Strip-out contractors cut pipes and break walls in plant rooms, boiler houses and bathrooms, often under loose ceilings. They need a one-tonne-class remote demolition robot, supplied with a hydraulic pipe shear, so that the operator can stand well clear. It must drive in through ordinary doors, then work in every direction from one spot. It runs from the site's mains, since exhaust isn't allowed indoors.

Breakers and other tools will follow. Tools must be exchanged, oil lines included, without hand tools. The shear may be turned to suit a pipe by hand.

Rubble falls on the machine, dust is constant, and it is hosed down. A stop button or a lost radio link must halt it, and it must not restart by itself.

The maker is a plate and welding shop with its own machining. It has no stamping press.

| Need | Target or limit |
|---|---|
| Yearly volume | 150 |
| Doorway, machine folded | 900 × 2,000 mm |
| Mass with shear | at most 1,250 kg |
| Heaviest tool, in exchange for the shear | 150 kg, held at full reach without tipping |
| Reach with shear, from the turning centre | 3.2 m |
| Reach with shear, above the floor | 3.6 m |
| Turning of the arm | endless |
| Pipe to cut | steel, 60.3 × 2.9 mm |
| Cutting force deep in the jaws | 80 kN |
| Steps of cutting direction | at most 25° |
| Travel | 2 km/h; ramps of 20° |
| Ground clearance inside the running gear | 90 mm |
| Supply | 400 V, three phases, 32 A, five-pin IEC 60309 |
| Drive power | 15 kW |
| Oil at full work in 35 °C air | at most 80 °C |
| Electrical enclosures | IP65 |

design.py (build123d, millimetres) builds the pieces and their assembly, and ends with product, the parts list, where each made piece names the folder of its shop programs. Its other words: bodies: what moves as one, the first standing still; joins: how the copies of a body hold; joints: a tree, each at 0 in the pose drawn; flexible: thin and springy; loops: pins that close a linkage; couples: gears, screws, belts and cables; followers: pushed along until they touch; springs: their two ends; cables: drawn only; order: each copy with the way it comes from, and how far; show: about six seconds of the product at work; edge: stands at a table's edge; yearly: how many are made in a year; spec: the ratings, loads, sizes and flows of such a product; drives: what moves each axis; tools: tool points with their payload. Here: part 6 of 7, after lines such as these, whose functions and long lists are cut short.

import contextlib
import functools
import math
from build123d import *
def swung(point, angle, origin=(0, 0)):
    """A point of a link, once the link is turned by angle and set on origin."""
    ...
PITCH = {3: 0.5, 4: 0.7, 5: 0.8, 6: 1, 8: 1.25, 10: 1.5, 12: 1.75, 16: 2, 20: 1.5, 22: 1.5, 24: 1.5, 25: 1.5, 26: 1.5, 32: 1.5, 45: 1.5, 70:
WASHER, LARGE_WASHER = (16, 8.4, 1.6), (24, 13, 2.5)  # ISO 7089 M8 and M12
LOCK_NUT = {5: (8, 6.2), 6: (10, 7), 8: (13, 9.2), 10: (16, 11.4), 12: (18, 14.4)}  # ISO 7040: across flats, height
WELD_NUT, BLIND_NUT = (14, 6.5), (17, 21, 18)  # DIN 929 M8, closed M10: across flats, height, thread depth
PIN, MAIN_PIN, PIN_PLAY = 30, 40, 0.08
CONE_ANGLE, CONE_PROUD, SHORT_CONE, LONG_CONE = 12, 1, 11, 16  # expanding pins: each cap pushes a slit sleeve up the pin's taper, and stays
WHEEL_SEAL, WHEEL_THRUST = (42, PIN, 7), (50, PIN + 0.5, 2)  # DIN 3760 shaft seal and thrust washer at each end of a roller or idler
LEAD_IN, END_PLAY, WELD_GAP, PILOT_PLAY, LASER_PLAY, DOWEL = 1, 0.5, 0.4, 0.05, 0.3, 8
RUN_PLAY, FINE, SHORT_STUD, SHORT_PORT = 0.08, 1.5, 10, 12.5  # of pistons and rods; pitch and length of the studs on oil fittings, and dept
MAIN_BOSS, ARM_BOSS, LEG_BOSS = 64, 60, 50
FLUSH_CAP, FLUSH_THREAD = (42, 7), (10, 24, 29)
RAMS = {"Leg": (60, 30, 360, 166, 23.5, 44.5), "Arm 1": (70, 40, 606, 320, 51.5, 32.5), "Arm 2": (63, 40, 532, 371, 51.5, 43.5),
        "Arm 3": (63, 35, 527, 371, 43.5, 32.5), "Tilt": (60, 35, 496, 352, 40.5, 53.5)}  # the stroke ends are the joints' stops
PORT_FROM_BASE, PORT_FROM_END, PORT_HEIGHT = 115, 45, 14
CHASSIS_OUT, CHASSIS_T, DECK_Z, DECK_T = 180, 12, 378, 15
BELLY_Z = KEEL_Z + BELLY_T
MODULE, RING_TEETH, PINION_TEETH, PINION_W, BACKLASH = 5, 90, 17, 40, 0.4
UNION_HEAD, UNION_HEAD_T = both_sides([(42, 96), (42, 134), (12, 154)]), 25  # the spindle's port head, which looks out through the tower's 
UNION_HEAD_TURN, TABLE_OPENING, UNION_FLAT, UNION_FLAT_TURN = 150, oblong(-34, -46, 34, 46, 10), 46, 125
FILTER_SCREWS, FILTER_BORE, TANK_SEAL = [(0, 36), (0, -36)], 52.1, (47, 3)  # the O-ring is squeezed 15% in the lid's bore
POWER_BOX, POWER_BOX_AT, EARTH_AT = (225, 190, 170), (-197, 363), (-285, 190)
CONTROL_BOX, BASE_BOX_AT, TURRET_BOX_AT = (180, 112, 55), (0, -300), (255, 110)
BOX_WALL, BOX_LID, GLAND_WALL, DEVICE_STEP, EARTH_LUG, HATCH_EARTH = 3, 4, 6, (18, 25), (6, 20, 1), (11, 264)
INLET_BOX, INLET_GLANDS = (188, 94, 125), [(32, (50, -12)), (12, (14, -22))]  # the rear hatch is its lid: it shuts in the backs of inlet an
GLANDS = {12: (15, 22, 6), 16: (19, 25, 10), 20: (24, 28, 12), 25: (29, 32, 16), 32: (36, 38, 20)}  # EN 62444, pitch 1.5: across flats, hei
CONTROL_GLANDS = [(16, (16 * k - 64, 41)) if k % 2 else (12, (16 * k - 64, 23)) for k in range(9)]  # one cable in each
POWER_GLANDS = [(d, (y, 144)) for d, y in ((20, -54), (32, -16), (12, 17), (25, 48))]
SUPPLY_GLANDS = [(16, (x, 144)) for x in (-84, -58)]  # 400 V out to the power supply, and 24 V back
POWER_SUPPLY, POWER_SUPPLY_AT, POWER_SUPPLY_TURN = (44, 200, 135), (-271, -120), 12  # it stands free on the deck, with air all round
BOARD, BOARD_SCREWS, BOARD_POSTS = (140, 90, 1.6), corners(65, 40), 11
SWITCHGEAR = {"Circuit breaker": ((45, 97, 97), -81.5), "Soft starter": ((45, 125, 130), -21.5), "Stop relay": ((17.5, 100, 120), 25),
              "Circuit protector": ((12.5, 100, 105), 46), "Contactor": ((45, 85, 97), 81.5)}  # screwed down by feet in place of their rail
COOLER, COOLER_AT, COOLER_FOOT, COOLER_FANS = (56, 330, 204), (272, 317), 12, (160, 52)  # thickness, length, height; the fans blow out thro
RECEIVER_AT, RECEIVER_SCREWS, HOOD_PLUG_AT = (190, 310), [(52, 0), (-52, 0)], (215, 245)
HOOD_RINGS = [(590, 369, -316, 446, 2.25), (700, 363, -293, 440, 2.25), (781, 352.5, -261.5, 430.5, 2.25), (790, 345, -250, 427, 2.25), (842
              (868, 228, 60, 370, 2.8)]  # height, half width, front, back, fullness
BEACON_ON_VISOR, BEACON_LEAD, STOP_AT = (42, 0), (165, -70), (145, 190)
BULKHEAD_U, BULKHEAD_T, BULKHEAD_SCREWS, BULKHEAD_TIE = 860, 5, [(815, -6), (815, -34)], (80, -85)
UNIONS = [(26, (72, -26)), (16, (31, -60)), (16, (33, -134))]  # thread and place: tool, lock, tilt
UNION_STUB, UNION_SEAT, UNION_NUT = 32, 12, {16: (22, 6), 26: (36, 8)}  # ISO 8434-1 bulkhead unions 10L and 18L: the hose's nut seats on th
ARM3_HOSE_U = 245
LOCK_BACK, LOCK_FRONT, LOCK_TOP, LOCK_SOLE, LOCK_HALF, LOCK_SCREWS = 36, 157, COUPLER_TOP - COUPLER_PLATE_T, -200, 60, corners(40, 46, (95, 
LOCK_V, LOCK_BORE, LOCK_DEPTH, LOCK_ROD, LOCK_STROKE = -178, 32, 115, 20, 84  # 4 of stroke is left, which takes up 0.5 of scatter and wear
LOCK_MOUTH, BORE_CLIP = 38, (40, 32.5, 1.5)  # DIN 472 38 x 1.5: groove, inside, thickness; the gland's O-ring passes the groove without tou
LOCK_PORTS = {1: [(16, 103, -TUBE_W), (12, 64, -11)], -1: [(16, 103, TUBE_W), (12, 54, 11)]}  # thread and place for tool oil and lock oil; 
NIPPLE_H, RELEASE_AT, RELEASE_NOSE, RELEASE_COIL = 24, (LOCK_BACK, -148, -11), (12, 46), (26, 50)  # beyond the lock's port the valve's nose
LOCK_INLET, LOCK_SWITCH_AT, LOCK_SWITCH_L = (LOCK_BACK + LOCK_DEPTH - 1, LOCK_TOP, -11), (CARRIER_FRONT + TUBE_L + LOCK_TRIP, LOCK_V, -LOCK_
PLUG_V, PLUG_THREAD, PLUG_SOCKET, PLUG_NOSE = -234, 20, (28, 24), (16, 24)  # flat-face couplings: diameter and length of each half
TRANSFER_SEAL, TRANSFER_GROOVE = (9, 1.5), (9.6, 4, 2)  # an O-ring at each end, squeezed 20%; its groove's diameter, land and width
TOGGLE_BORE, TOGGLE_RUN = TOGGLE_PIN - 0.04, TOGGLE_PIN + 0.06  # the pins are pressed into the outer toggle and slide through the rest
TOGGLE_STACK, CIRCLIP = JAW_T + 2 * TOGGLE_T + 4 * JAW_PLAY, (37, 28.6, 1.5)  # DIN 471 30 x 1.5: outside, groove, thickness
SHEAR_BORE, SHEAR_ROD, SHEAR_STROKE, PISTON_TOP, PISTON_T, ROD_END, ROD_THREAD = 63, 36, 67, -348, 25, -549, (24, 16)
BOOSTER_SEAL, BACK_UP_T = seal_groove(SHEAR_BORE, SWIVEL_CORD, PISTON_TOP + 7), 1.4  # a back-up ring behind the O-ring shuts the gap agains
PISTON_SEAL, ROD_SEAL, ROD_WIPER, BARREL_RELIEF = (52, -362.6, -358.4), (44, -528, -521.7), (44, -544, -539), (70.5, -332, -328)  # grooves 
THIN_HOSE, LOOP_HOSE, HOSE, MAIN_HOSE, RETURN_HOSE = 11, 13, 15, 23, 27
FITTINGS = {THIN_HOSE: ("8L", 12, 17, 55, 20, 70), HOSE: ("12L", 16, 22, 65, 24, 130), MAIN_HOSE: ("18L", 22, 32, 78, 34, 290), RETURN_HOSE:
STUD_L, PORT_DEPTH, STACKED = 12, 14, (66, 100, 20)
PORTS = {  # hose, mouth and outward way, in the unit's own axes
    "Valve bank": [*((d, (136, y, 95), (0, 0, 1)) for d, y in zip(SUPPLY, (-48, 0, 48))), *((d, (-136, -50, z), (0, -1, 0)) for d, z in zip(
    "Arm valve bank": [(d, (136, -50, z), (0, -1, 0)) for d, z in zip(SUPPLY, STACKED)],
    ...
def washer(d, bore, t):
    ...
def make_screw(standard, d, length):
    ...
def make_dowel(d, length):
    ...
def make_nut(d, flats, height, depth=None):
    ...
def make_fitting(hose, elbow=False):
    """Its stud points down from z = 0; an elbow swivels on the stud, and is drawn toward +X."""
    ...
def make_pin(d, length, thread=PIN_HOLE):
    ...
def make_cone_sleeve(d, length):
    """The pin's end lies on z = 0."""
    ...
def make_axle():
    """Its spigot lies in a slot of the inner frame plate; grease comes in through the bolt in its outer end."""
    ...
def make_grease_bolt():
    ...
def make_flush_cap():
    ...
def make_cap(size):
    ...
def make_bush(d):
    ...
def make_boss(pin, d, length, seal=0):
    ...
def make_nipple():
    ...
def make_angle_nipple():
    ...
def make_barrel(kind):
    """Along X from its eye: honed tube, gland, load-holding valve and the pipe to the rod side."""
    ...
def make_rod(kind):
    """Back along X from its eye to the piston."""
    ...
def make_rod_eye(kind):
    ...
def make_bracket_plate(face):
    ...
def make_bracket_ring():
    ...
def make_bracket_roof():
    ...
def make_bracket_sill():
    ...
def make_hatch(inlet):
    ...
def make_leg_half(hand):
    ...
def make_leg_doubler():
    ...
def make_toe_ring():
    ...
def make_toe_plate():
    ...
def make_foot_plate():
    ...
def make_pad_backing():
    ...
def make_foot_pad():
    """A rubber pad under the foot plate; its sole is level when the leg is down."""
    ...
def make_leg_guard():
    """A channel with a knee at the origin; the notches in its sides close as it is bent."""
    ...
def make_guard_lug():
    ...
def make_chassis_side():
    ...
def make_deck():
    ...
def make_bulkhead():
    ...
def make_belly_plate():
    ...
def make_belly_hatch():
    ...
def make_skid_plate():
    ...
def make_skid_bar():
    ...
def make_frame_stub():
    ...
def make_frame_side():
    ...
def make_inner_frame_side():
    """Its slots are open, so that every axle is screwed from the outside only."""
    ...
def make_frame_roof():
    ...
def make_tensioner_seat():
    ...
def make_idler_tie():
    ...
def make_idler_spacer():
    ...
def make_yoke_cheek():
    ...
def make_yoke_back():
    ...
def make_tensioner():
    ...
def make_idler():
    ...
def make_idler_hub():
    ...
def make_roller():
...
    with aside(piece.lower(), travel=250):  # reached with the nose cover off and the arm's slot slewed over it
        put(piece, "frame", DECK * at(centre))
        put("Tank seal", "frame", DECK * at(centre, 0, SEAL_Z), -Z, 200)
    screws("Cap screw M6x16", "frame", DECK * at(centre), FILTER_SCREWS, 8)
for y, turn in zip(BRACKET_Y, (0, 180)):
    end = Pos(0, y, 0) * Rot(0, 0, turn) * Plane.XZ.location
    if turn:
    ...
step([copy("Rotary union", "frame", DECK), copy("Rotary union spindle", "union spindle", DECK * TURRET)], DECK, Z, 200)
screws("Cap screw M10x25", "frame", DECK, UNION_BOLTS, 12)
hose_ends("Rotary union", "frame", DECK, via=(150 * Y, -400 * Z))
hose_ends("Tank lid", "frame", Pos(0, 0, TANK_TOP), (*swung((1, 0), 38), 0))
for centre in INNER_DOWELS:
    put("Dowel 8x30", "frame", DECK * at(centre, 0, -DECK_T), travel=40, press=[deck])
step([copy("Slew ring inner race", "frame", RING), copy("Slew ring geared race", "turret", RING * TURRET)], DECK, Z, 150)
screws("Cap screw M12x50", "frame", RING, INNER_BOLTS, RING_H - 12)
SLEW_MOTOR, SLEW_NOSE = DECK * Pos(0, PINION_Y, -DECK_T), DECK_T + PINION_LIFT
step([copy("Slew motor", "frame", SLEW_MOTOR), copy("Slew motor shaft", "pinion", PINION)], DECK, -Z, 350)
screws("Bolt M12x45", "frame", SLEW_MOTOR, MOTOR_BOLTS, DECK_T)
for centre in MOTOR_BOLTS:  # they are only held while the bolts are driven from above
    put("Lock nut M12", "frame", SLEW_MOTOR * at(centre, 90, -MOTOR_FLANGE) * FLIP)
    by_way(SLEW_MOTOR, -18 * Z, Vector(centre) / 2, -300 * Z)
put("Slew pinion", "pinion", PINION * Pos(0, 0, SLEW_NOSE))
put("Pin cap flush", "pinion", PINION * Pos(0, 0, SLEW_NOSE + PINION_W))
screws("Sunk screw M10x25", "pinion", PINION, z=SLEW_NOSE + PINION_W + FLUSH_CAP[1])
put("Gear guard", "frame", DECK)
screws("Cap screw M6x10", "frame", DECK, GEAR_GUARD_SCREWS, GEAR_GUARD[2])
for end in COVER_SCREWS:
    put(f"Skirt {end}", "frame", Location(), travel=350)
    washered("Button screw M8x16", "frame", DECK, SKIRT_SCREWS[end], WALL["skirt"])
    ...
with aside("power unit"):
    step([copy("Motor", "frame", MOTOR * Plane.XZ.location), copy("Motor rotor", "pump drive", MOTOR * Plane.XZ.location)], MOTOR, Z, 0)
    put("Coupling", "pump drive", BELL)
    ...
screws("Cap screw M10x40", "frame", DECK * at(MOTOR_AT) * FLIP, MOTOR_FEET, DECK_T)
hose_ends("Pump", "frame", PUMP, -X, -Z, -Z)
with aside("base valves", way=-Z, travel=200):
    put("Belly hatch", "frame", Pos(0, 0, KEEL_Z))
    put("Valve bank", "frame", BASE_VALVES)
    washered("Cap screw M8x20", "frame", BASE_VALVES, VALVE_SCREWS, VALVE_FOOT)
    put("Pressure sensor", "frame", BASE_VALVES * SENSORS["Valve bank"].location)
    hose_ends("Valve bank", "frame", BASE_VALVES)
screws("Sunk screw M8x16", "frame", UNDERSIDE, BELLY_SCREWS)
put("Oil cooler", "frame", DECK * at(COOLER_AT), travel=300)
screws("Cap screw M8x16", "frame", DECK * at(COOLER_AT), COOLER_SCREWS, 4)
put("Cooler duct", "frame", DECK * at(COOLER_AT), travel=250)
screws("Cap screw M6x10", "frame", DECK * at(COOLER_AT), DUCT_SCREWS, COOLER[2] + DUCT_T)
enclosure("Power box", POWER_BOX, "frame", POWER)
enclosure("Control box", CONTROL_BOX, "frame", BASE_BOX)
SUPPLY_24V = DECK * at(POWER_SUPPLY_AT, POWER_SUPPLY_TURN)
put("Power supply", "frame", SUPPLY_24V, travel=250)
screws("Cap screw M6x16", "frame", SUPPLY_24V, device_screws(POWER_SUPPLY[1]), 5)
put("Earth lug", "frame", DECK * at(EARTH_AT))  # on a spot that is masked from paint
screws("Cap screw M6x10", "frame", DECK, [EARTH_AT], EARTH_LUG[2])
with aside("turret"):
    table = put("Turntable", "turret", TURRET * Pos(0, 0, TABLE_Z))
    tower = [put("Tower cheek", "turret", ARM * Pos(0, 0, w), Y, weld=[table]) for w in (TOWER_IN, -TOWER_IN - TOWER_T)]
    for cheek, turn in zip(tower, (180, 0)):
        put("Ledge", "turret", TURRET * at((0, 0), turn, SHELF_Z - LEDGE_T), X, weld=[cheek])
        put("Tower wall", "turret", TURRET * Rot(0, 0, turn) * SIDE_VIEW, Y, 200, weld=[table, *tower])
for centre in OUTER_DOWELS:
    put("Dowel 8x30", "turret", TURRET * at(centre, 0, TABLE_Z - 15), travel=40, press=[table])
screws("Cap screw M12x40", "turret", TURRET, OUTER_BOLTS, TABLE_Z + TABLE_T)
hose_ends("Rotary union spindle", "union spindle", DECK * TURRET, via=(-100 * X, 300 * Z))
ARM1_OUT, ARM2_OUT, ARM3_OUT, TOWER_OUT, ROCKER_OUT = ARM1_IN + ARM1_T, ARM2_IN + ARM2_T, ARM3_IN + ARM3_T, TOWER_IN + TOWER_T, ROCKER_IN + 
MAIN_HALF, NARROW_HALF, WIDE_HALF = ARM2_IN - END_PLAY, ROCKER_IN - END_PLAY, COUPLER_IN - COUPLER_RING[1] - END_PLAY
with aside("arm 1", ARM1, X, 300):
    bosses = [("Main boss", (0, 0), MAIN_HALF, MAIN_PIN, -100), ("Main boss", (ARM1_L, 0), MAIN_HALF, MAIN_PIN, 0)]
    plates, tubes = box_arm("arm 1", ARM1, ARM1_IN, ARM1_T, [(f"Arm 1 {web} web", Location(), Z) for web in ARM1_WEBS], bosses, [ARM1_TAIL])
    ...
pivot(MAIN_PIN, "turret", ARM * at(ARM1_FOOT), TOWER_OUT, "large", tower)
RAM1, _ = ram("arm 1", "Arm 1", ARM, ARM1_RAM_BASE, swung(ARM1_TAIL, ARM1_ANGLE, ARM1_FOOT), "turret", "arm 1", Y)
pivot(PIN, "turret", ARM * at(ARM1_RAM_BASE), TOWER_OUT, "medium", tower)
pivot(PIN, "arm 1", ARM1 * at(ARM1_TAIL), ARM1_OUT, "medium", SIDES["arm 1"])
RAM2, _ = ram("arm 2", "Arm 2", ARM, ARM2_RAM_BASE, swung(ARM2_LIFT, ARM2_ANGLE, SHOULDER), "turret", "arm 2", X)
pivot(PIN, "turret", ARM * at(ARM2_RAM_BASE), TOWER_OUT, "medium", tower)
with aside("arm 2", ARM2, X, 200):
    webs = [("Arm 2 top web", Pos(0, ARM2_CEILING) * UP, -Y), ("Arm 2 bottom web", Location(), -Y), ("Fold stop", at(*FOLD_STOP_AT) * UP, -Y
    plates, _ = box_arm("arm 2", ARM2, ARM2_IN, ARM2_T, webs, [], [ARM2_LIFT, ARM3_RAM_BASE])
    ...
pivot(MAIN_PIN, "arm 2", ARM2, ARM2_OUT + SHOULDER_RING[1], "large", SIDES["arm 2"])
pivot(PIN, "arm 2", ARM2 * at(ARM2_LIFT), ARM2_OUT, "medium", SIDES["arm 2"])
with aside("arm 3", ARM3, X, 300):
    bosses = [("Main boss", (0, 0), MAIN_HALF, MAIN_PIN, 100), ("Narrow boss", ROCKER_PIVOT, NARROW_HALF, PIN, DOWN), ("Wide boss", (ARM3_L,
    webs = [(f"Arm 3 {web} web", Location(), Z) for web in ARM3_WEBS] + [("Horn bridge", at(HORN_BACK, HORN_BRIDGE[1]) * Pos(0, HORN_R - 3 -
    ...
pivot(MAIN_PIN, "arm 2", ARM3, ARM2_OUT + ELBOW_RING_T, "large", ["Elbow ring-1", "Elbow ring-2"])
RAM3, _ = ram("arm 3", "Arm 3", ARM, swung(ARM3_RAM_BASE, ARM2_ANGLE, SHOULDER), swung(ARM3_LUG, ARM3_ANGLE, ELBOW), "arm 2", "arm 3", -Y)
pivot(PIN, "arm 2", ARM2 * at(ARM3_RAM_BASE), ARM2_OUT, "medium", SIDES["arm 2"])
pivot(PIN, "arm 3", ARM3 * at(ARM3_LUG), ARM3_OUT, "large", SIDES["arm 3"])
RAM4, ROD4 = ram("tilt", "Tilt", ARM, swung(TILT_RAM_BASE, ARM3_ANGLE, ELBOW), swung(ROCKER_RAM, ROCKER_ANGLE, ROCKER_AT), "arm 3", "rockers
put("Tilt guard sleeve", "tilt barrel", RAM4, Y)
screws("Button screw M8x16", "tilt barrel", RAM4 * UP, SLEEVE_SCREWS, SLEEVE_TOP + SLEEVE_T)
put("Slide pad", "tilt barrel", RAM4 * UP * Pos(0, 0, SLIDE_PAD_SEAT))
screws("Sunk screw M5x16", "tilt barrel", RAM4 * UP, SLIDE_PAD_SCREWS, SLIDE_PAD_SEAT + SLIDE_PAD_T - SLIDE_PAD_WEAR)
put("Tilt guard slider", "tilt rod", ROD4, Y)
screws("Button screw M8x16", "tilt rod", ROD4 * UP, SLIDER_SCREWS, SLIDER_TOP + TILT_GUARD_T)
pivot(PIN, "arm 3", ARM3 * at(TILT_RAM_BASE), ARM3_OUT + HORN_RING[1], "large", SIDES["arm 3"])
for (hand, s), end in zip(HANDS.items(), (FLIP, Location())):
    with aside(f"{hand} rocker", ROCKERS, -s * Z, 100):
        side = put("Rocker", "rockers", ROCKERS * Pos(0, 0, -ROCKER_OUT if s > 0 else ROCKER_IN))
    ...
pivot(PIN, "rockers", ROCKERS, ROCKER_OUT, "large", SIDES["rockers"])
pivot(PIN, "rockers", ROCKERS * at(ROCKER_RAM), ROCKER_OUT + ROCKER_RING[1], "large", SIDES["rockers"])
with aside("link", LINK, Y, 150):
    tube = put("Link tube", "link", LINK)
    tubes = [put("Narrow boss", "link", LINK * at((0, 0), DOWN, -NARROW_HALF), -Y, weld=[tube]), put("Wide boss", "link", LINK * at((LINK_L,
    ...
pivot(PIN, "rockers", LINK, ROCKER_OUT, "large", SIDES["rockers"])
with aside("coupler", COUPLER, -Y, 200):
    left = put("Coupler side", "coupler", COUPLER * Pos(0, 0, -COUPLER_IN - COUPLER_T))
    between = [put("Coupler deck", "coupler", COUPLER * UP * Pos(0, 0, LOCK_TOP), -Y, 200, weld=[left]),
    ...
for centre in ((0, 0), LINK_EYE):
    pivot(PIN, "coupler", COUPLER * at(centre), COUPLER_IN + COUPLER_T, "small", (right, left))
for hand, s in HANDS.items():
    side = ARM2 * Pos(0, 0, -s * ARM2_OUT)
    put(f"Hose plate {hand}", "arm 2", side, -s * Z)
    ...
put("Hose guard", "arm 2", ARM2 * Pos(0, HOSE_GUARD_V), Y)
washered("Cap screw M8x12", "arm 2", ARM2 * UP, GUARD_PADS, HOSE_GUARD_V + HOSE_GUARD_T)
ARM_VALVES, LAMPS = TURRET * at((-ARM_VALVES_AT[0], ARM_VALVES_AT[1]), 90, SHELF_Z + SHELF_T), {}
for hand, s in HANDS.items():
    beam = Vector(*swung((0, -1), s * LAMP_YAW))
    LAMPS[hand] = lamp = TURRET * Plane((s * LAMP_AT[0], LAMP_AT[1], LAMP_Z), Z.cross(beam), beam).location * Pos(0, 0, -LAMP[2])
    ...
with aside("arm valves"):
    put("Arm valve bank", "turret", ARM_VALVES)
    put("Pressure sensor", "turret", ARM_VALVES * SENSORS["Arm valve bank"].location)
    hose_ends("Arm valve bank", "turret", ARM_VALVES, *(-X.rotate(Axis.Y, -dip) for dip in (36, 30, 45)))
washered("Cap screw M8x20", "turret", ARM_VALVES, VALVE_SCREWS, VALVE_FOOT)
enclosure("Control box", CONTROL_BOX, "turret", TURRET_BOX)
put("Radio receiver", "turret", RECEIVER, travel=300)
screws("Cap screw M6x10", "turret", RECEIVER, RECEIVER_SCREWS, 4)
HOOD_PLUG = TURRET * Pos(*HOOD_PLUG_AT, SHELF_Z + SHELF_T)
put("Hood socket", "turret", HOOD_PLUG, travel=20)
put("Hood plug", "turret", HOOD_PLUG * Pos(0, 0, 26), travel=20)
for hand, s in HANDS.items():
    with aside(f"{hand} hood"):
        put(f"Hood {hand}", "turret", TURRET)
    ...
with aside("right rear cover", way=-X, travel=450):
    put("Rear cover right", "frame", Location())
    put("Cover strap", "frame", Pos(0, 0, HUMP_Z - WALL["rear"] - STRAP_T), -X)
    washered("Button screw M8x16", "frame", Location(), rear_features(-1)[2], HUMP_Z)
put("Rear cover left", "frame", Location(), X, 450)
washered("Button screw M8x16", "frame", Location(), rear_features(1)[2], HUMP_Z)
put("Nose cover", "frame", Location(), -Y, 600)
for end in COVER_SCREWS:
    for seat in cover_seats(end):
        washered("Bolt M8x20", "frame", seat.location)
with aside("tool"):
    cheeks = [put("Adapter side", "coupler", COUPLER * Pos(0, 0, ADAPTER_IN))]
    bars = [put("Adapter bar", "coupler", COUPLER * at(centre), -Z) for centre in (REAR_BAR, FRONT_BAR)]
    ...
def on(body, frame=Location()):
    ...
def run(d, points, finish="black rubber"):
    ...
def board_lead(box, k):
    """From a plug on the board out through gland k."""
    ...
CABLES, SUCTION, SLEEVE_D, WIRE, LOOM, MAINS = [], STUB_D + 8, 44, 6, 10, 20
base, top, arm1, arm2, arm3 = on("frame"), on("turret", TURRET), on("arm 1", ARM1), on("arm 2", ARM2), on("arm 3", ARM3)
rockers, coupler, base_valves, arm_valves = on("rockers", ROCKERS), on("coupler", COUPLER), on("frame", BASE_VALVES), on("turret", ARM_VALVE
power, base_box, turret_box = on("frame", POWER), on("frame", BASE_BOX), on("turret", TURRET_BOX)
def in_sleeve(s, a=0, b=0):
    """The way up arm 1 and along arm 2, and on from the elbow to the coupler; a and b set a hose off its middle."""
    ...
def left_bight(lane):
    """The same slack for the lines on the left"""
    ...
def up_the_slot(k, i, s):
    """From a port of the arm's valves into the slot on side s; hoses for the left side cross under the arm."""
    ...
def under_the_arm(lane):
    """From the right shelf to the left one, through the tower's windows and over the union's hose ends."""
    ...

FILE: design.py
# tool, coupler lock and tilt: one line of each on either side, parted at the hose plates
# the tool's hoses end at the lock; the oil passes its tubes and couplings, and goes on from the adapter's block to the swivel
for s in HANDS.values():
    for sleeved in in_sleeve(s):
        run(SLEEVE_D, sleeved)
    for k, ((_, (out, v)), (a, b)) in enumerate(zip(UNIONS, ((13, 4), (0, 14), (-13, 4)))):
        w, (lower, upper) = -s * (ARM2_OUT + out), in_sleeve(s, a, b)
        d = THIN_HOSE if k == 1 else HOSE
        run(d, up_the_slot(3 + k, s, s) + lower + arm2((BULKHEAD_U - 100, v, w), (BULKHEAD_U - 70, v, w)))
        onward = arm2((BULKHEAD_U + 72, v, w), (BULKHEAD_U + 90, v, w))
        if k < 2:
            _, u, across = LOCK_PORTS[s][k]
            run(d, onward + upper[:-1] + coupler((u - 4, -72, -s * 42), (u, LOCK_TOP + NIPPLE_H, across)))
        else:
            run(LOOP_HOSE, onward + arm3((-50, -185, -s * 80), (150, -252 + 6 * s, 22 - s * 28), (245, -248 + 4 * s, 12 - s * 16), (280, -175, 5 - s * 12), (ARM3_HOSE_U + 4, -50, -s * 8), (ARM3_HOSE_U - 4, 34, -s * 8))
                + on("tilt barrel", RAM4)((165, -56, 26 - s * 6), (PORT_FROM_BASE + 12 * s, -12, 42)))
    run(HOSE, TAILS["Coupling block", s < 0] + coupler((-25, -233, -s * 88)) + TAILS["Swivel housing", s < 0][::-1])
run(THIN_HOSE, TAILS["Booster housing", 0] + on("shear", SHEAR)((57, -340)) + TAILS["Shear barrel", 0][::-1])


def terminal(device, y):
    (_, length, height), x = SWITCHGEAR[device]
    return power((x, y, BOARD_POSTS + height - DEVICE_STEP[1] * (abs(y) > length / 2 - DEVICE_STEP[0])))


def gland(k):
    """Out through one of the power box's glands."""
    (d, centre), wall = POWER_GLANDS[k], POWER_BOX[0] / 2
    return power(*((x, *centre) for x in (70, wall - 8, wall + GLANDS[d][1], wall + GLANDS[d][1] + 3)))


def inlet_gland(k):
    """Out through one of the inlet box's glands."""
    d, centre = INLET_GLANDS[k]
    return on("frame", BACK_BOX)(*((*centre, z) for z in (14, 8, -GLANDS[d][1], -GLANDS[d][1] - 3)))


def supply_lead(k):
    """From the power supply in through one of its glands."""
    (d, (x, z)), wall, end = SUPPLY_GLANDS[k], -POWER_BOX[1] / 2, POWER_SUPPLY[1] / 2
    return on("frame", SUPPLY_24V)((0, end, 115 - 25 * k), (0, end + 5, 115 - 25 * k)) + power(*((x, wall + y, z) for y in (-GLANDS[d][1] - 3, -GLANDS[d][1], 8, 10)))


# mains, motor and the 24 V circuits
inlet, switch = on("frame", INLET), on("frame", SWITCH)
for e in (-10, 0, 10):
    run(5, inlet((e, 12, -22), (e + 4, 13, -64)) + switch((-48, 15, e - 92), (-e - 8, 16, e / 2 - 78), (-e, 16, -58)))
run(MAINS, switch((-4, -12, -58)) + inlet_gland(0) + base((-36, 600, 286), (-8, 490, 322), (4, 425, 376), (26, 378, 456), (-4, 353, 508)) + gland(1)[::-1] + power((-22, -14, 159), (-54, -21, 147)) + terminal("Circuit breaker", -30))
run(MAINS - 4, terminal("Soft starter", 30) + power((20, 47, 156)) + gland(3) + base((-19, 424, 532), (-8, 445, 548)))
for source, load, y, d in (("Circuit breaker", "Contactor", 2, LOOM), ("Contactor", "Soft starter", 28, LOOM), ("Circuit protector", "Stop relay", 38, 4), ("Circuit protector", "Stop relay", 44, 3),
                           ("Stop relay", "Contactor", -32, WIRE), ("Contactor", "Stop relay", 8, WIRE), ("Stop relay", "Soft starter", 10, WIRE)):
    run(d, terminal(source, y) + power(*((SWITCHGEAR[a][1] * 0.82 + SWITCHGEAR[b][1] * 0.18, y, 151 if d >= WIRE else 118) for a, b in ((source, load), (load, source)))) + terminal(load, y))
run(LOOM, supply_lead(0) + power((-84, -51, 131)) + terminal("Circuit breaker", -42))
run(LOOM, supply_lead(1) + power((-43, -49, 147), (24, -49, 139), (42, -51, 118)) + terminal("Circuit protector", -42))
# the earth, 6 mm2, goes from the inlet to studs on the hatch, the deck and the power box
hatch_lug, deck_lug = on("frame", HATCH_LUG)((0, EARTH_LUG[1] + 14, 22), (0, EARTH_LUG[1], 1)), base((EARTH_AT[0], EARTH_AT[1] + EARTH_LUG[1], DECK_Z + 2))
for earth in (inlet((15, 0, -22), (32, 2, -45)) + hatch_lug,
              hatch_lug[::-1] + inlet_gland(1) + base((-18, 640, 300), (-34, 520, 335), (-50, 440, 368), (-76, 385, 396), (-78, 290, 396), (-88, 258, 396), (-125, 245, 392), (-215, 227, 390)) + deck_lug,
              power((-88, -POWER_BOX[1] / 2, 30), (-88, -120, 20)) + deck_lug):
    run(5, earth, "#7ab020 plastic")


def round_the_ring(k):
    z, high = 412 + 5 * k, 400 + 9 * k
    return board_lead(base_box, k) + base((-CONTROL_GLANDS[k][1][0] - 28, -405, z), (-150, -382, z), (-198, -305, high), (-222, -160, high),
                                          *((*swung((256, 0), angle), high) for angle in (195, 170, 145)), (-126, 231, high + 37), (-72, 257, high + 50))


def into_the_belly(k):
    x = 11 * k - 68
    return base((x, 339, 441), (x, 352, 395), (x, 352, 358))


# the base board's loom has the supply, the coils' switched supply, and the cores for reset and run
run(LOOM, round_the_ring(1) + base((-23, 267, 482), (-22, 299, 514)) + gland(0)[::-1] + terminal("Circuit protector", -26))
for device in ("Stop relay", "Soft starter"):
    run(WIRE, gland(0)[1::-1] + power((SWITCHGEAR[device][1] + 10, -44, 154)) + terminal(device, -26))
run(LOOM, round_the_ring(7) + into_the_belly(1) + base((-73, 325, 250), (-70, 230, 190), (-40, 90, 196), (-10, 19, 199), (0, 0, 228)))
run(WIRE, terminal("Stop relay", 17) + gland(2) + base((-28, 371, 490)) + into_the_belly(0) + base((-88, 322, 245), (-82, 225, 180), (-24, 90, 194), (6, 18, 200), (14, 0, 228)))
for k, x in ((3, -68), (5, 68)):
    run(LOOM, round_the_ring(k) + into_the_belly(k // 2 + 1) + base(*([(-58, 332, 297), (-63, 314, 240)] if x < 0 else [(12, 336, 290), (55, 316, 240)]), (x, 338, BELLY_Z + 50)))
run(WIRE, round_the_ring(0) + into_the_belly(4) + base((30, 346, 288), (96, 295, 244), (126, 288, 218), (136, 308, BELLY_Z + 50)))
for k, y in ((2, 236), (4, 398)):
    run(WIRE, round_the_ring(k) + base(*([(40, 296, 478), (150, 262, 482)] if k == 2 else [(40, 313, 494), (165, 385, 500)]), (COOLER_AT[0] - COOLER_FANS[1], y, 486)))
run(WIRE, board_lead(base_box, 8) + base((-85, -392, 408), (-120, -360, 416), (-128, -319, 416)))
run(WIRE, board_lead(base_box, 6) + base((-15, -400, 398), (90, -392, 402), (125, -360, 420), (128, -319, 426)))
slip_ring = lambda y: on("union spindle", TURRET * Rot(0, 0, UNION_HEAD_TURN))((-UNION_HEAD_T - 3, y, 498), (-UNION_HEAD_T, y, 498))
run(LOOM, board_lead(turret_box, 1) + top((133, 77, 644), (146, 154, 598), (130, 101, 523), (88, 3, 500)) + slip_ring(-24))
run(LOOM, board_lead(turret_box, 7) + top((148, 182, 660), (150, 235, 665), (RECEIVER_AT[0] - 20, RECEIVER_AT[1] - 28, 660)))
for k, y in ((3, 76), (5, 144)):
    run(LOOM, board_lead(turret_box, k) + top((131, 126, 641)) + under_the_arm(k // 2 + 2)[::-1] + top((-141, 96, 647) if k == 3 else (-129, 148, 645), (-155, y, 660)))
run(WIRE, board_lead(turret_box, 0) + top((145, 63, 633), (130, 140, 649)) + under_the_arm(5)[::-1] + top((-112, 190, 700), (-125, 275, 735), (-195, 312, 692), (-215, 288, 682)))
lamp_back = lambda hand: on("turret", LAMPS[hand])((0, 0, -40), (0, 0, 0))
run(WIRE, board_lead(turret_box, 2) + top((155, 70, 670), (145, -20, 720)) + lamp_back("left"))
run(WIRE, board_lead(turret_box, 4) + top((148, 122, 634)) + under_the_arm(6)[::-1] + top((-128, 60, 680), (-135, -60, 725)) + lamp_back("right"))
# to the lock's release valve and switch
run(WIRE, board_lead(turret_box, 8) + top((158, 165, 670)) + left_bight(2) + in_sleeve(1, 0, -10)[0]
    + arm2((BULKHEAD_U - 60, -62, -66), (BULKHEAD_U + 30, -62, -66)) + in_sleeve(1, 0, -10)[1][:-1] + coupler((96, -88, -58), (100, LOCK_TOP + 4, -64), (96, -145, -70)))
run(WIRE, coupler((96, -145, -70), (72, -158, -74), (LOCK_SWITCH_AT[0], LOCK_V + 6, -75)))
run(WIRE, coupler((96, -145, -70), (50, -148, -70), (20, -148, -55), (10, RELEASE_AT[1], RELEASE_AT[2] - RELEASE_COIL[0] / 2)))
# the stop loop: from the slip ring through the stop button and the receiver's safety contacts; button and amber lamp part from the turret at the hood's plug
socket = on("turret", HOOD_PLUG)
run(WIRE, slip_ring(-35)[::-1] + top((87, 23, 500), (125, 120, 530), (135, 175, 607), (160, 220, 635)) + socket((-14, 0, 14)))
run(WIRE, top((RECEIVER_AT[0] + 20, RECEIVER_AT[1] - 28, 630)) + socket((0, 14, 14)))
run(WIRE, board_lead(turret_box, 6) + top((160, 160, 626), (168, 215, 622)) + socket((-12, -7, 8)))
run(WIRE, socket((0, 0, 81), (-8, -6, 115)) + top((*STOP_AT, 800), (*STOP_AT, HOOD_RINGS[-1][0] - 30)))
run(WIRE, socket((0, 0, 81), (0, -15, 110)) + top((190, 130, 720), (150, 0, 750), (BEACON_LEAD[0], BEACON_LEAD[1] + 5, 790), (*BEACON_LEAD, 845), (*BEACON_LEAD, 865)) + on("turret", BEACON)((0, 11, 20)))


def copies(name, piece):
    return [place * piece for place in PLACES[name]]


if __name__ == "__main__":
    assembly = Compound(children=[
        *copies("Deck", make_deck()),  # Deck
        *copies("Chassis side", make_chassis_side()),  # Chassis side
        *copies("Bulkhead", make_bulkhead()),  # Bulkhead
        *copies("Belly plate", make_belly_plate()),  # Belly plate
        *copies("Belly hatch", make_belly_hatch()),  # Belly hatch
        *copies("Skid plate", make_skid_plate()),  # Skid plate
        *copies("Skid bar", make_skid_bar()),  # Skid bar
        *copies("Bracket back", make_bracket_plate(False)),  # Bracket back
        *copies("Bracket face", make_bracket_plate(True)),  # Bracket face
        *copies("Bracket roof", make_bracket_roof()),  # Bracket roof
        *copies("Bracket sill", make_bracket_sill()),  # Bracket sill
        *copies("Bracket ring", make_bracket_ring()),  # Bracket ring
        *copies("Front hatch", make_hatch(False)),  # Front hatch
        *copies("Rear hatch", make_hatch(True)),  # Rear hatch
        *copies("Leg boss", make_boss(PIN, LEG_BOSS, 2 * BRACKET_OUT)),  # Leg boss
        *copies("Guide foot", make_guide_foot()),  # Guide foot
        *copies("Cable guide", make_cable_guide()),  # Cable guide
        *copies("Frame stub", make_frame_stub()),  # Frame stub
        *copies("Track frame side", make_frame_side()),  # Track frame side
        *copies("Track frame inner side", make_inner_frame_side()),  # Track frame inner side
        *copies("Track frame roof", make_frame_roof()),  # Track frame roof
        *copies("Tensioner seat", make_tensioner_seat()),  # Tensioner seat
        *copies("Track frame tie", make_idler_tie()),  # Track frame tie
        *copies("Yoke back", make_yoke_back()),  # Yoke back
        *copies("Yoke cheek", make_yoke_cheek()),  # Yoke cheek
        *copies("Idler", make_idler()),  # Idler
        *copies("Idler hub", make_idler_hub()),  # Idler hub
        *copies("Idler spacer", make_idler_spacer()),  # Idler spacer
        *copies("Roller", make_roller()),  # Roller
        *copies("Sprocket", make_sprocket()),  # Sprocket
        *copies("Leg half A", make_leg_half(1)),  # Leg half A
        *copies("Leg half B", make_leg_half(-1)),  # Leg half B
        *copies("Toe plate", make_toe_plate()),  # Toe plate
        *copies("Foot plate", make_foot_plate()),  # Foot plate
        *copies("Leg doubler", make_leg_doubler()),  # Leg doubler
        *copies("Toe ring", make_toe_ring()),  # Toe ring
        *copies("Foot pad", make_foot_pad()),  # Foot pad
        *copies("Pad backing", make_pad_backing()),  # Pad backing
        *copies("Leg guard", make_leg_guard()),  # Leg guard
        *copies("Guard lug", make_guard_lug()),  # Guard lug
        *copies("Tank shell", make_tank_shell()),  # Tank shell
        *copies("Tank front", make_tank_end(False)),  # Tank front
        *copies("Tank back", make_tank_end(True)),  # Tank back
        *copies("Tank duct", make_tank_duct()),  # Tank duct
        *copies("Suction stub", make_suction_stub()),  # Suction stub
        *copies("Dip tube", make_dip_tube()),  # Dip tube
        *copies("Tank lid", make_tank_lid()),  # Tank lid
        *copies("Glass boss", make_glass_boss()),  # Glass boss
        *copies("Tank cover", make_tank_cover()),  # Tank cover
        *copies("Slew pinion", make_pinion()),  # Slew pinion
        *copies("Gear guard", make_gear_guard()),  # Gear guard
        *copies("Turntable", make_turntable()),  # Turntable
        *copies("Tower cheek", make_tower_cheek()),  # Tower cheek
        *copies("Tower wall", make_tower_wall()),  # Tower wall
        *copies("Ledge", make_ledge()),  # Ledge
        *copies("Skirt front", make_skirt("front")),  # Skirt front
        *copies("Skirt rear", make_skirt("rear")),  # Skirt rear
        *copies("Nose cover", make_body_cover("front")),  # Nose cover
        *copies("Rear cover left", make_body_cover("rear", 1)),  # Rear cover left
        *copies("Rear cover right", make_body_cover("rear", -1)),  # Rear cover right
        *copies("Cover strap", make_cover_strap()),  # Cover strap
        *copies("Hood left", make_hood(1)),  # Hood left
        *copies("Hood right", make_hood(-1)),  # Hood right
        *copies("Cover stay", make_cover_stay()),  # Cover stay
        *copies("Motor rail", make_motor_rail()),  # Motor rail
        *copies("Cooler duct", make_cooler_duct()),  # Cooler duct
        *copies("Valve driver board", make_valve_board()),  # Valve driver board
        *copies("Shelf left", make_shelf(1)),  # Shelf left
        *copies("Shelf right", make_shelf(-1)),  # Shelf right
        *copies("Slot wall", make_slot_wall()),  # Slot wall
        *copies("Lamp bracket left", make_lamp_bracket(1)),  # Lamp bracket left
        *copies("Lamp bracket right", make_lamp_bracket(-1)),  # Lamp bracket right
        *copies("Hood tab", make_hood_tab()),  # Hood tab
        *copies("Visor left", make_visor(True)),  # Visor left
        *copies("Visor right", make_visor(False)),  # Visor right
        *copies("Arm 1 side", make_arm_1_side()),  # Arm 1 side
        *copies("Arm 1 front web", make_arm_1_web("front")),  # Arm 1 front web
        *copies("Arm 1 back web", make_arm_1_web("back")),  # Arm 1 back web
        *copies("Arm 2 side", make_arm_2_side()),  # Arm 2 side
        *copies("Arm 2 top web", make_arm_2_top_web()),  # Arm 2 top web
        *copies("Arm 2 bottom web", make_arm_2_bottom_web()),  # Arm 2 bottom web
        *copies("Fold stop", make_fold_stop()),  # Fold stop
        *copies("Arm 3 side", make_arm_3_side()),  # Arm 3 side
        *copies("Arm 3 top web", make_arm_3_web("top")),  # Arm 3 top web
        *copies("Arm 3 bottom web", make_arm_3_web("bottom")),  # Arm 3 bottom web
        *copies("Main boss", make_boss(MAIN_PIN, MAIN_BOSS, 2 * MAIN_HALF)),  # Main boss
        *copies("Narrow boss", make_boss(PIN, ARM_BOSS, 2 * NARROW_HALF)),  # Narrow boss
        *copies("Wide boss", make_boss(PIN, ARM_BOSS, 2 * WIDE_HALF)),  # Wide boss
        *copies("Elbow ring", make_elbow_ring()),  # Elbow ring
        *copies("Lug ring", make_lug_ring()),  # Lug ring
        *copies("Shoulder ring", make_shoulder_ring()),  # Shoulder ring
        *copies("Horn ring", make_horn_ring()),  # Horn ring
        *copies("Horn bridge", make_horn_bridge()),  # Horn bridge

        *copies("Guard pad", make_guard_pad()),  # Guard pad
        *copies("Arm hoop", make_hoop("Arm")),  # Arm hoop
        *copies("Rear elbow hoop", make_hoop("Rear elbow")),  # Rear elbow hoop
        *copies("Front elbow hoop", make_hoop("Front elbow")),  # Front elbow hoop
        *copies("Upper rocker hoop", make_hoop("Upper rocker")),  # Upper rocker hoop
        *copies("Lower rocker hoop", make_hoop("Lower rocker")),  # Lower rocker hoop
        *copies("Hose guard", make_hose_guard()),  # Hose guard
        *copies("Hose plate left", make_hose_plate(-1)),  # Hose plate left
        *copies("Hose plate right", make_hose_plate(1)),  # Hose plate right
        *copies("Tilt guard sleeve", make_guard_sleeve()),  # Tilt guard sleeve
        *copies("Tilt guard slider", make_guard_slider()),  # Tilt guard slider
        *copies("Slide pad", make_slide_pad()),  # Slide pad
        *copies("Rocker", make_rocker()),  # Rocker
        *copies("Rocker ring", make_rocker_ring()),  # Rocker ring
        *copies("Link tube", make_link_tube()),  # Link tube
        *copies("Coupler side", make_coupler_side()),  # Coupler side
        *copies("Coupler deck", make_coupler_deck()),  # Coupler deck
        *copies("Coupler jaw", make_coupler_jaw()),  # Coupler jaw
        *copies("Coupler brow", make_coupler_brow()),  # Coupler brow
        *copies("Coupler rail left", make_coupler_rail(1)),  # Coupler rail left
        *copies("Coupler rail right", make_coupler_rail(-1)),  # Coupler rail right
        *copies("Wedge keeper", make_keeper()),  # Wedge keeper
        *copies("Coupler ring", make_coupler_ring()),  # Coupler ring
        *copies("Adapter base", make_adapter_base()),  # Adapter base
        *copies("Adapter side", make_adapter_side()),  # Adapter side
        *copies("Adapter lip", make_adapter_lip()),  # Adapter lip
        *copies("Adapter bar", make_adapter_bar()),  # Adapter bar
        *copies("Adapter collar", make_collar()),  # Adapter collar
        *copies("Head plate", make_head_plate()),  # Head plate
        *copies("Head flange", make_head_flange()),  # Head flange
        *copies("Transfer tube", make_transfer_tube()),  # Transfer tube
        *copies("Head lid", make_head_lid()),  # Head lid
        *copies("Shear cover", make_shear_cover()),  # Shear cover
        *copies("Fork plate", make_fork_plate()),  # Fork plate
        *copies("Jaw", make_jaw()),  # Jaw
        *copies("Thrust washer", make_thrust_washer()),  # Thrust washer
        *copies("Toggle", make_toggle(TOGGLE_BORE)),  # Toggle
        *copies("Inner toggle", make_toggle(TOGGLE_RUN)),  # Inner toggle
        *copies("Toggle pin", make_toggle_pin()),  # Toggle pin
        *copies("Pin 30x72", make_pin(PIN, 72, FLUSH_THREAD)),  # Pin 30x72
        *copies("Pin 30x94", make_pin(PIN, 94)),  # Pin 30x94
        *copies("Pin 30x112", make_pin(PIN, 112)),  # Pin 30x112
        *copies("Pin 30x118", make_pin(PIN, 118)),  # Pin 30x118
        *copies("Pin 30x120", make_pin(PIN, 120)),  # Pin 30x120
        *copies("Pin 30x128", make_pin(PIN, 128)),  # Pin 30x128
        *copies("Pin 30x132", make_pin(PIN, 132)),  # Pin 30x132
        *copies("Pin 30x140", make_axle()),  # Pin 30x140
        *copies("Pin 30x148", make_pin(PIN, 148)),  # Pin 30x148
        *copies("Pin 30x200", make_pin(PIN, 200)),  # Pin 30x200
        *copies("Pin 40x128", make_pin(MAIN_PIN, 128)),  # Pin 40x128
        *copies("Pin 40x160", make_pin(MAIN_PIN, 160)),  # Pin 40x160
        *copies("Pin cap large", make_cap("large")),  # Pin cap large
        *copies("Pin cap medium", make_cap("medium")),  # Pin cap medium
        *copies("Pin cap small", make_cap("small")),  # Pin cap small
        *copies("Pin cap flush", make_flush_cap()),  # Pin cap flush
        *copies("Bush 30", make_bush(PIN)),  # Bush 30
        *copies("Bush 40", make_bush(MAIN_PIN)),  # Bush 40
        *copies("Leg cylinder barrel", make_barrel("Leg")),  # Leg cylinder barrel
        *copies("Leg cylinder rod", make_rod("Leg")),  # Leg cylinder rod
        *copies("Leg cylinder eye", make_rod_eye("Leg")),  # Leg cylinder eye
        *copies("Arm 1 cylinder barrel", make_barrel("Arm 1")),  # Arm 1 cylinder barrel
        *copies("Arm 1 cylinder rod", make_rod("Arm 1")),  # Arm 1 cylinder rod
        *copies("Arm 1 cylinder eye", make_rod_eye("Arm 1")),  # Arm 1 cylinder eye
        *copies("Arm 2 cylinder barrel", make_barrel("Arm 2")),  # Arm 2 cylinder barrel
        *copies("Arm 2 cylinder rod", make_rod("Arm 2")),  # Arm 2 cylinder rod
        *copies("Arm 2 cylinder eye", make_rod_eye("Arm 2")),  # Arm 2 cylinder eye
        *copies("Arm 3 cylinder barrel", make_barrel("Arm 3")),  # Arm 3 cylinder barrel
        *copies("Arm 3 cylinder rod", make_rod("Arm 3")),  # Arm 3 cylinder rod
        *copies("Arm 3 cylinder eye", make_rod_eye("Arm 3")),  # Arm 3 cylinder eye
        *copies("Tilt cylinder barrel", make_barrel("Tilt")),  # Tilt cylinder barrel
        *copies("Tilt cylinder rod", make_rod("Tilt")),  # Tilt cylinder rod
        *copies("Tilt cylinder eye", make_rod_eye("Tilt")),  # Tilt cylinder eye
        *copies("Rubber track", make_track()),  # Rubber track
        *copies("Track motor", make_track_motor()),  # Track motor
        *copies("Track motor case", make_track_motor_case()),  # Track motor case
        *copies("Track tensioner", make_tensioner()),  # Track tensioner
        *copies("Slew motor", make_slew_motor()),  # Slew motor
        *copies("Slew motor shaft", make_orbital_shaft(SLEW_NOSE, PINION_W, 10)),  # Slew motor shaft
        *copies("Slew ring inner race", make_inner_race()),  # Slew ring inner race
        *copies("Slew ring geared race", make_geared_race()),  # Slew ring geared race
        *copies("Rotary union", make_union_body()),  # Rotary union
        *copies("Rotary union spindle", make_union_spindle()),  # Rotary union spindle
        *copies("Motor", make_motor()),  # Motor
        *copies("Motor rotor", make_rotor()),  # Motor rotor
        *copies("Coupling", make_coupling()),  # Coupling
        *copies("Bell housing", make_bell_housing()),  # Bell housing
        *copies("Pump", make_pump()),  # Pump
        *copies("Pump rotating group", make_pump_shaft()),  # Pump rotating group
        *copies("Return filter", make_tank_fitting(175, 55)),  # Return filter
        *copies("Filler breather", make_tank_fitting(150, 45)),  # Filler breather
        *copies("Valve bank", make_valve_bank("Valve bank")),  # Valve bank
        *copies("Arm valve bank", make_valve_bank("Arm valve bank")),  # Arm valve bank
        *copies("Pressure sensor", make_sensor()),  # Pressure sensor
        *copies("Oil cooler", make_cooler()),  # Oil cooler
        *copies("Power box", make_enclosure(POWER_BOX)),  # Power box
        *copies("Power box lid", make_enclosure_lid(POWER_BOX)),  # Power box lid
        *copies("Control box", make_enclosure(CONTROL_BOX)),  # Control box
        *copies("Control box lid", make_enclosure_lid(CONTROL_BOX)),  # Control box lid
        *copies("Circuit breaker", make_switchgear("Circuit breaker")),  # Circuit breaker
        *copies("Soft starter", make_switchgear("Soft starter")),  # Soft starter
        *copies("Contactor", make_switchgear("Contactor")),  # Contactor
        *copies("Stop relay", make_switchgear("Stop relay")),  # Stop relay
        *copies("Circuit protector", make_switchgear("Circuit protector")),  # Circuit protector
        *copies("Power supply", make_power_supply()),  # Power supply
        *copies("Mains inlet", make_inlet()),  # Mains inlet
        *copies("Inlet box", make_inlet_box()),  # Inlet box
        *copies("Inlet box gasket", make_inlet_gasket()),  # Inlet box gasket
        *copies("Main switch", make_main_switch()),  # Main switch
        *copies("Main switch handle", make_switch_handle()),  # Main switch handle
        *copies("Gland M12", make_gland(12)),  # Gland M12
        *copies("Gland M16", make_gland(16)),  # Gland M16
        *copies("Gland M20", make_gland(20)),  # Gland M20
        *copies("Gland M25", make_gland(25)),  # Gland M25
        *copies("Gland M32", make_gland(32)),  # Gland M32
        *copies("Radio receiver", make_receiver()),  # Radio receiver
        *copies("Hood socket", make_hood_socket()),  # Hood socket
        *copies("Hood plug", make_hood_plug()),  # Hood plug
        *copies("Stop button", make_stop_button()),  # Stop button
        *copies("Work lamp", make_lamp()),  # Work lamp
        *copies("Work lamp lens", make_lamp_lens()),  # Work lamp lens
        *copies("Amber lamp", make_beacon()),  # Amber lamp
        *copies("Amber lamp lens", make_beacon_lens()),  # Amber lamp lens
        *copies("Hose union M16", make_hose_union(16)),  # Hose union M16
        *copies("Hose union M26", make_hose_union(26)),  # Hose union M26
        *copies("Union nut M16", make_nut(16, *UNION_NUT[16])),  # Union nut M16
        *copies("Union nut M26", make_nut(26, *UNION_NUT[26])),  # Union nut M26
        *copies("Hose end M16", make_hose_end(16)),  # Hose end M16
        *copies("Hose end M26", make_hose_end(26)),  # Hose end M26
        *copies("Hose end 8L", make_fitting(THIN_HOSE)),  # Hose end 8L
        *copies("Hose end 18L", make_fitting(MAIN_HOSE)),  # Hose end 18L
        *copies("Hose end 22L", make_fitting(RETURN_HOSE)),  # Hose end 22L
        *copies("Hose elbow 8L", make_fitting(THIN_HOSE, elbow=True)),  # Hose elbow 8L
        *copies("Hose elbow 12L", make_fitting(HOSE, elbow=True)),  # Hose elbow 12L
        *copies("Hose elbow 18L", make_fitting(MAIN_HOSE, elbow=True)),  # Hose elbow 18L
        *copies("Hose elbow 22L", make_fitting(RETURN_HOSE, elbow=True)),  # Hose elbow 22L
        *copies("Lock block", make_lock_block()),  # Lock block
        *copies("Lock gland", make_lock_gland()),  # Lock gland
        *copies("Lock piston", make_lock_piston()),  # Lock piston
        *copies("Oil tube", make_oil_tube()),  # Oil tube
        *copies("Coupling carrier", make_carrier()),  # Coupling carrier
        *copies("Lock wedge", make_lock_wedge()),  # Lock wedge
        *copies("Bore circlip", make_circlip(BORE_CLIP, 10)),  # Bore circlip
        *copies("Release valve", make_screw_in(16, 22, RELEASE_COIL, nose=RELEASE_NOSE)),  # Release valve
        *copies("Lock switch", make_screw_in(12, 17, (12, LOCK_SWITCH_L), nose=(10, 16))),  # Lock switch
        *copies("Coupling socket", make_screw_in(PLUG_THREAD, 24, PLUG_SOCKET, mouth=PLUG_NOSE)),  # Coupling socket
        *copies("Coupling nipple", make_screw_in(PLUG_THREAD, 24, PLUG_NOSE)),  # Coupling nipple
        *copies("Hose nipple M12", make_screw_in(12, 17, (16, NIPPLE_H))),  # Hose nipple M12
        *copies("Hose nipple M16", make_screw_in(16, 22, (21, NIPPLE_H))),  # Hose nipple M16
        *copies("Plug M8", make_plug(8)),  # Plug M8
        *copies("Plug M10", make_plug(10)),  # Plug M10
        *copies("Plug M24", make_plug(24)),  # Plug M24
        *copies("Swivel housing", make_swivel_housing()),  # Swivel housing
        *copies("Swivel shaft", make_swivel_shaft()),  # Swivel shaft
        *copies("Swivel washer", make_swivel_washer()),  # Swivel washer
        *copies("Swivel retainer", make_retainer()),  # Swivel retainer
        *copies("Index post", make_index_post()),  # Index post
        *copies("Index pin", make_index_pin()),  # Index pin
        *copies("Index spring", make_index_spring()),  # Index spring
        *copies("Index bush", make_index_bush()),  # Index bush
        *copies("Index knob", make_index_knob()),  # Index knob
        *copies("Head cover left", make_head_cover(1)),  # Head cover left
        *copies("Head cover right", make_head_cover(-1)),  # Head cover right
        *copies("Booster housing", make_booster_housing()),  # Booster housing
        *copies("Intensifier", make_intensifier()),  # Intensifier
        *copies("Shear barrel", make_shear_barrel()),  # Shear barrel
        *copies("Shear piston", make_shear_piston()),  # Shear piston
        *copies("Crosshead", make_crosshead()),  # Crosshead
        *copies("Back-up ring", washer(SHEAR_BORE, BOOSTER_SEAL[0], BACK_UP_T)),  # Back-up ring
        *copies("Piston seal", make_seal(SHEAR_BORE, PISTON_SEAL)),  # Piston seal
        *copies("Rod seal", make_seal(SHEAR_ROD - RUN_PLAY, ROD_SEAL)),  # Rod seal
        *copies("Rod wiper", make_seal(SHEAR_ROD - RUN_PLAY, ROD_WIPER)),  # Rod wiper
        *copies("Coupling block", make_plug_block()),  # Coupling block
        *copies("Edge trim", make_edge_trim()),  # Edge trim
        *copies("Grommet", make_grommet()),  # Grommet
        *copies("Cone sleeve 30x11", make_cone_sleeve(PIN, SHORT_CONE)),  # Cone sleeve 30x11
        *copies("Cone sleeve 30x16", make_cone_sleeve(PIN, LONG_CONE)),  # Cone sleeve 30x16
        *copies("Cone sleeve 40x11", make_cone_sleeve(MAIN_PIN, SHORT_CONE)),  # Cone sleeve 40x11
        *copies("Jaw bolt", make_jaw_bolt()),  # Jaw bolt
        *copies("Castle nut", make_castle_nut()),  # Castle nut
        *copies("Spring pin 5x36", make_spring_pin()),  # Spring pin 5x36
        *copies("Circlip", make_circlip(CIRCLIP, 4)),  # Circlip
        *copies("Slotted screw M10x16", make_slotted_screw()),  # Slotted screw M10x16
        *copies("Flat screw M12x16", make_flat_screw()),  # Flat screw M12x16
        *copies("Lock nut M5", make_nut(5, *LOCK_NUT[5])),  # Lock nut M5
        *copies("Lock nut M6", make_nut(6, *LOCK_NUT[6])),  # Lock nut M6
        *copies("Lock nut M8", make_nut(8, *LOCK_NUT[8])),  # Lock nut M8
        *copies("Lock nut M10", make_nut(10, *LOCK_NUT[10])),  # Lock nut M10
        *copies("Lock nut M12", make_nut(12, *LOCK_NUT[12])),  # Lock nut M12
        *copies("Weld nut", make_nut(8, *WELD_NUT)),  # Weld nut
        *copies("Blind weld nut", make_nut(10, *BLIND_NUT)),  # Blind weld nut
        *copies("Tank seal", make_o_ring(*TANK_SEAL)),  # Tank seal
        *copies("O-ring 9x1.5", make_o_ring(*TRANSFER_SEAL)),  # O-ring 9x1.5
        *copies("O-ring 20x2.5", make_o_ring(20, 2.5)),  # O-ring 20x2.5
        *copies("O-ring 27x2.5", make_o_ring(27, 2.5)),  # O-ring 27x2.5
        *copies("O-ring 31x2.5", make_o_ring(31, 2.5)),  # O-ring 31x2.5
        *copies("O-ring 55x2.5", make_o_ring(55, 2.5)),  # O-ring 55x2.5
        *copies("O-ring 58x2.5", make_o_ring(58, 2.5)),  # O-ring 58x2.5
        *copies("Sight glass", make_sight_glass()),  # Sight glass
        *copies("Drain plug", make_drain_plug()),  # Drain plug
        *copies("Tank gasket", make_tank_gasket()),  # Tank gasket
        *copies("Wheel seal", washer(*WHEEL_SEAL)),  # Wheel seal
        *copies("Wheel thrust washer", washer(*WHEEL_THRUST)),  # Wheel thrust washer
        *copies("Grease bolt M16x30", make_grease_bolt()),  # Grease bolt M16x30
        *copies("Earth lug", make_earth_lug()),  # Earth lug
        *copies("Washer M8", washer(*WASHER)),  # Washer M8
        *copies("Washer M12", washer(*LARGE_WASHER)),  # Washer M12
        *copies("Grease nipple", make_nipple()),  # Grease nipple
        *copies("Angle nipple", make_angle_nipple()),  # Angle nipple
        *copies("Stop button nut", make_nut(22, 28, 8)),  # Stop button nut
        *copies("Bolt M8x16", make_screw("ISO4017", 8, 16)),  # Bolt M8x16
        *copies("Bolt M8x20", make_screw("ISO4017", 8, 20)),  # Bolt M8x20
        *copies("Bolt M10x20", make_screw("ISO4017", 10, 20)),  # Bolt M10x20
        *copies("Bolt M10x25", make_screw("ISO4017", 10, 25)),  # Bolt M10x25
        *copies("Bolt M10x40", make_screw("ISO4017", 10, 40)),  # Bolt M10x40
        *copies("Bolt M10x100", make_screw("ISO4017", 10, 100)),  # Bolt M10x100
        *copies("Bolt M12x45", make_screw("ISO4017", 12, 45)),  # Bolt M12x45
        *copies("Bolt M16x30", make_screw("ISO4017", 16, 30)),  # Bolt M16x30
        *copies("Button screw M8x16", make_screw("ISO7380", 8, 16)),  # Button screw M8x16
        *copies("Button screw M8x20", make_screw("ISO7380", 8, 20)),  # Button screw M8x20
        *copies("Cap screw M3x8", make_screw("ISO4762", 3, 8)),  # Cap screw M3x8
        *copies("Cap screw M4x12", make_screw("ISO4762", 4, 12)),  # Cap screw M4x12
        *copies("Cap screw M5x20", make_screw("ISO4762", 5, 20)),  # Cap screw M5x20
        *copies("Cap screw M6x10", make_screw("ISO4762", 6, 10)),  # Cap screw M6x10
        *copies("Cap screw M6x16", make_screw("ISO4762", 6, 16)),  # Cap screw M6x16
        *copies("Cap screw M8x12", make_screw("ISO4762", 8, 12)),  # Cap screw M8x12
        *copies("Cap screw M8x16", make_screw("ISO4762", 8, 16)),  # Cap screw M8x16
        *copies("Cap screw M8x20", make_screw("ISO4762", 8, 20)),  # Cap screw M8x20
        *copies("Cap screw M10x25", make_screw("ISO4762", 10, 25)),  # Cap screw M10x25
        *copies("Cap screw M10x35", make_screw("ISO4762", 10, 35)),  # Cap screw M10x35
        *copies("Cap screw M10x40", make_screw("ISO4762", 10, 40)),  # Cap screw M10x40
        *copies("Cap screw M12x30", make_screw("ISO4762", 12, 30)),  # Cap screw M12x30
        *copies("Cap screw M12x40", make_screw("ISO4762", 12, 40)),  # Cap screw M12x40
        *copies("Cap screw M12x50", make_screw("ISO4762", 12, 50)),  # Cap screw M12x50
        *copies("Cap screw M12x55", make_screw("ISO4762", 12, 55)),  # Cap screw M12x55
        *copies("Cap screw M8x35", make_screw("ISO4762", 8, 35)),  # Cap screw M8x35
        *copies("Cap screw M5x16", make_screw("ISO4762", 5, 16)),  # Cap screw M5x16
        *copies("Sunk screw M5x16", make_screw("ISO10642", 5, 16)),  # Sunk screw M5x16
        *copies("Sunk screw M8x16", make_screw("ISO10642", 8, 16)),  # Sunk screw M8x16
        *copies("Sunk screw M10x25", make_screw("ISO10642", 10, 25)),  # Sunk screw M10x25
        *copies("Sunk screw M10x30", make_screw("ISO10642", 10, 30)),  # Sunk screw M10x30
        *copies("Sunk screw M12x60", make_screw("ISO10642", 12, 60)),  # Sunk screw M12x60
        *copies("Sunk screw M10x60", make_screw("ISO10642", 10, 60)),  # Sunk screw M10x60
        *copies("Sunk screw M10x35", make_screw("ISO10642", 10, 35)),  # Sunk screw M10x35
        *copies("Sunk screw M12x35", make_screw("ISO10642", 12, 35)),  # Sunk screw M12x35
        *copies("Dowel 8x30", make_dowel(DOWEL, 30)),  # Dowel 8x30
        *copies("Dowel 8x50", make_dowel(DOWEL, 50)),  # Dowel 8x50
    ])

# ================================================================ product
S235, S355, C45, ALLOY, WEAR, COVER, ACETAL = "mild steel S235", "structural steel S355", "steel C45", "alloy steel 42CrMo4", "wear steel 450 HB", "ASA", "acetal (POM)"
CAST_ALUMINIUM = "aluminium A356"
YELLOW, GREY, BLACK, ZINC = "#e8b008 paint", "#343c46 paint", "#161416 paint", "zinc steel"
YELLOW_PLASTIC, GREY_PLASTIC = "#e8b008 plastic", "#343c46 plastic"
MOTOR_NAME = "induction motor 400 V 15 kW 1450 rpm, IEC 132 B35, with thermistors"  # a compact pump motor, with a square flange and a short shaft
PUMP_NAME = "load-sensing axial piston pump 45 cm3, 180 bar, with power limiter, SAE B"
TRACK_MOTOR_NAME = "hydraulic orbital track motor 315 cm3 with turning case and spring brake, pilot 125"
SLEW_MOTOR_NAME = "hydraulic orbital motor 200 cm3 with spring brake and cross-port relief valves, SAE A"
RING_NAME = "four-point ball slewing bearing 450, module 5, 90 teeth, with lip seals"
UNION_NAME = "hydraulic rotary union, 3 ways, with slip ring 10 x 10 A"
LAMP_NAME, BEACON_NAME = "LED work lamp 24 V 20 W", "double amber LED lamp 24 V 3 W"


def ram_name(kind):
    return "hydraulic cylinder {}/{} x {}, 180 bar, with welded eyes and load-holding valve".format(*RAMS[kind][:2], RAMS[kind][3])


def tapped(d, centres, start, end, plane=Plane.XY, male=False):
    return [{"male": male, "d": d, "pitch": PITCH[d], "from": where(plane.location, *c, start), "to": where(plane.location, *c, end)} for c in centres]


def gland_threads(glands, start, end, plane=Plane.XY, male=False):
    return [{**thread, "pitch": 1.5} for d, centre in glands for thread in tapped(d, [centre], start, end, plane, male)]


def stud(d):
    return gland_threads([(d, (0, 0))], 0, -SHORT_STUD, male=True)


def port_threads(unit):
    return [thread for hose, mouth, way in PORTS[unit] for thread in gland_threads([(FITTINGS[hose][1], (0, 0))], 0, -PORT_DEPTH, Plane(mouth, z_dir=way))]
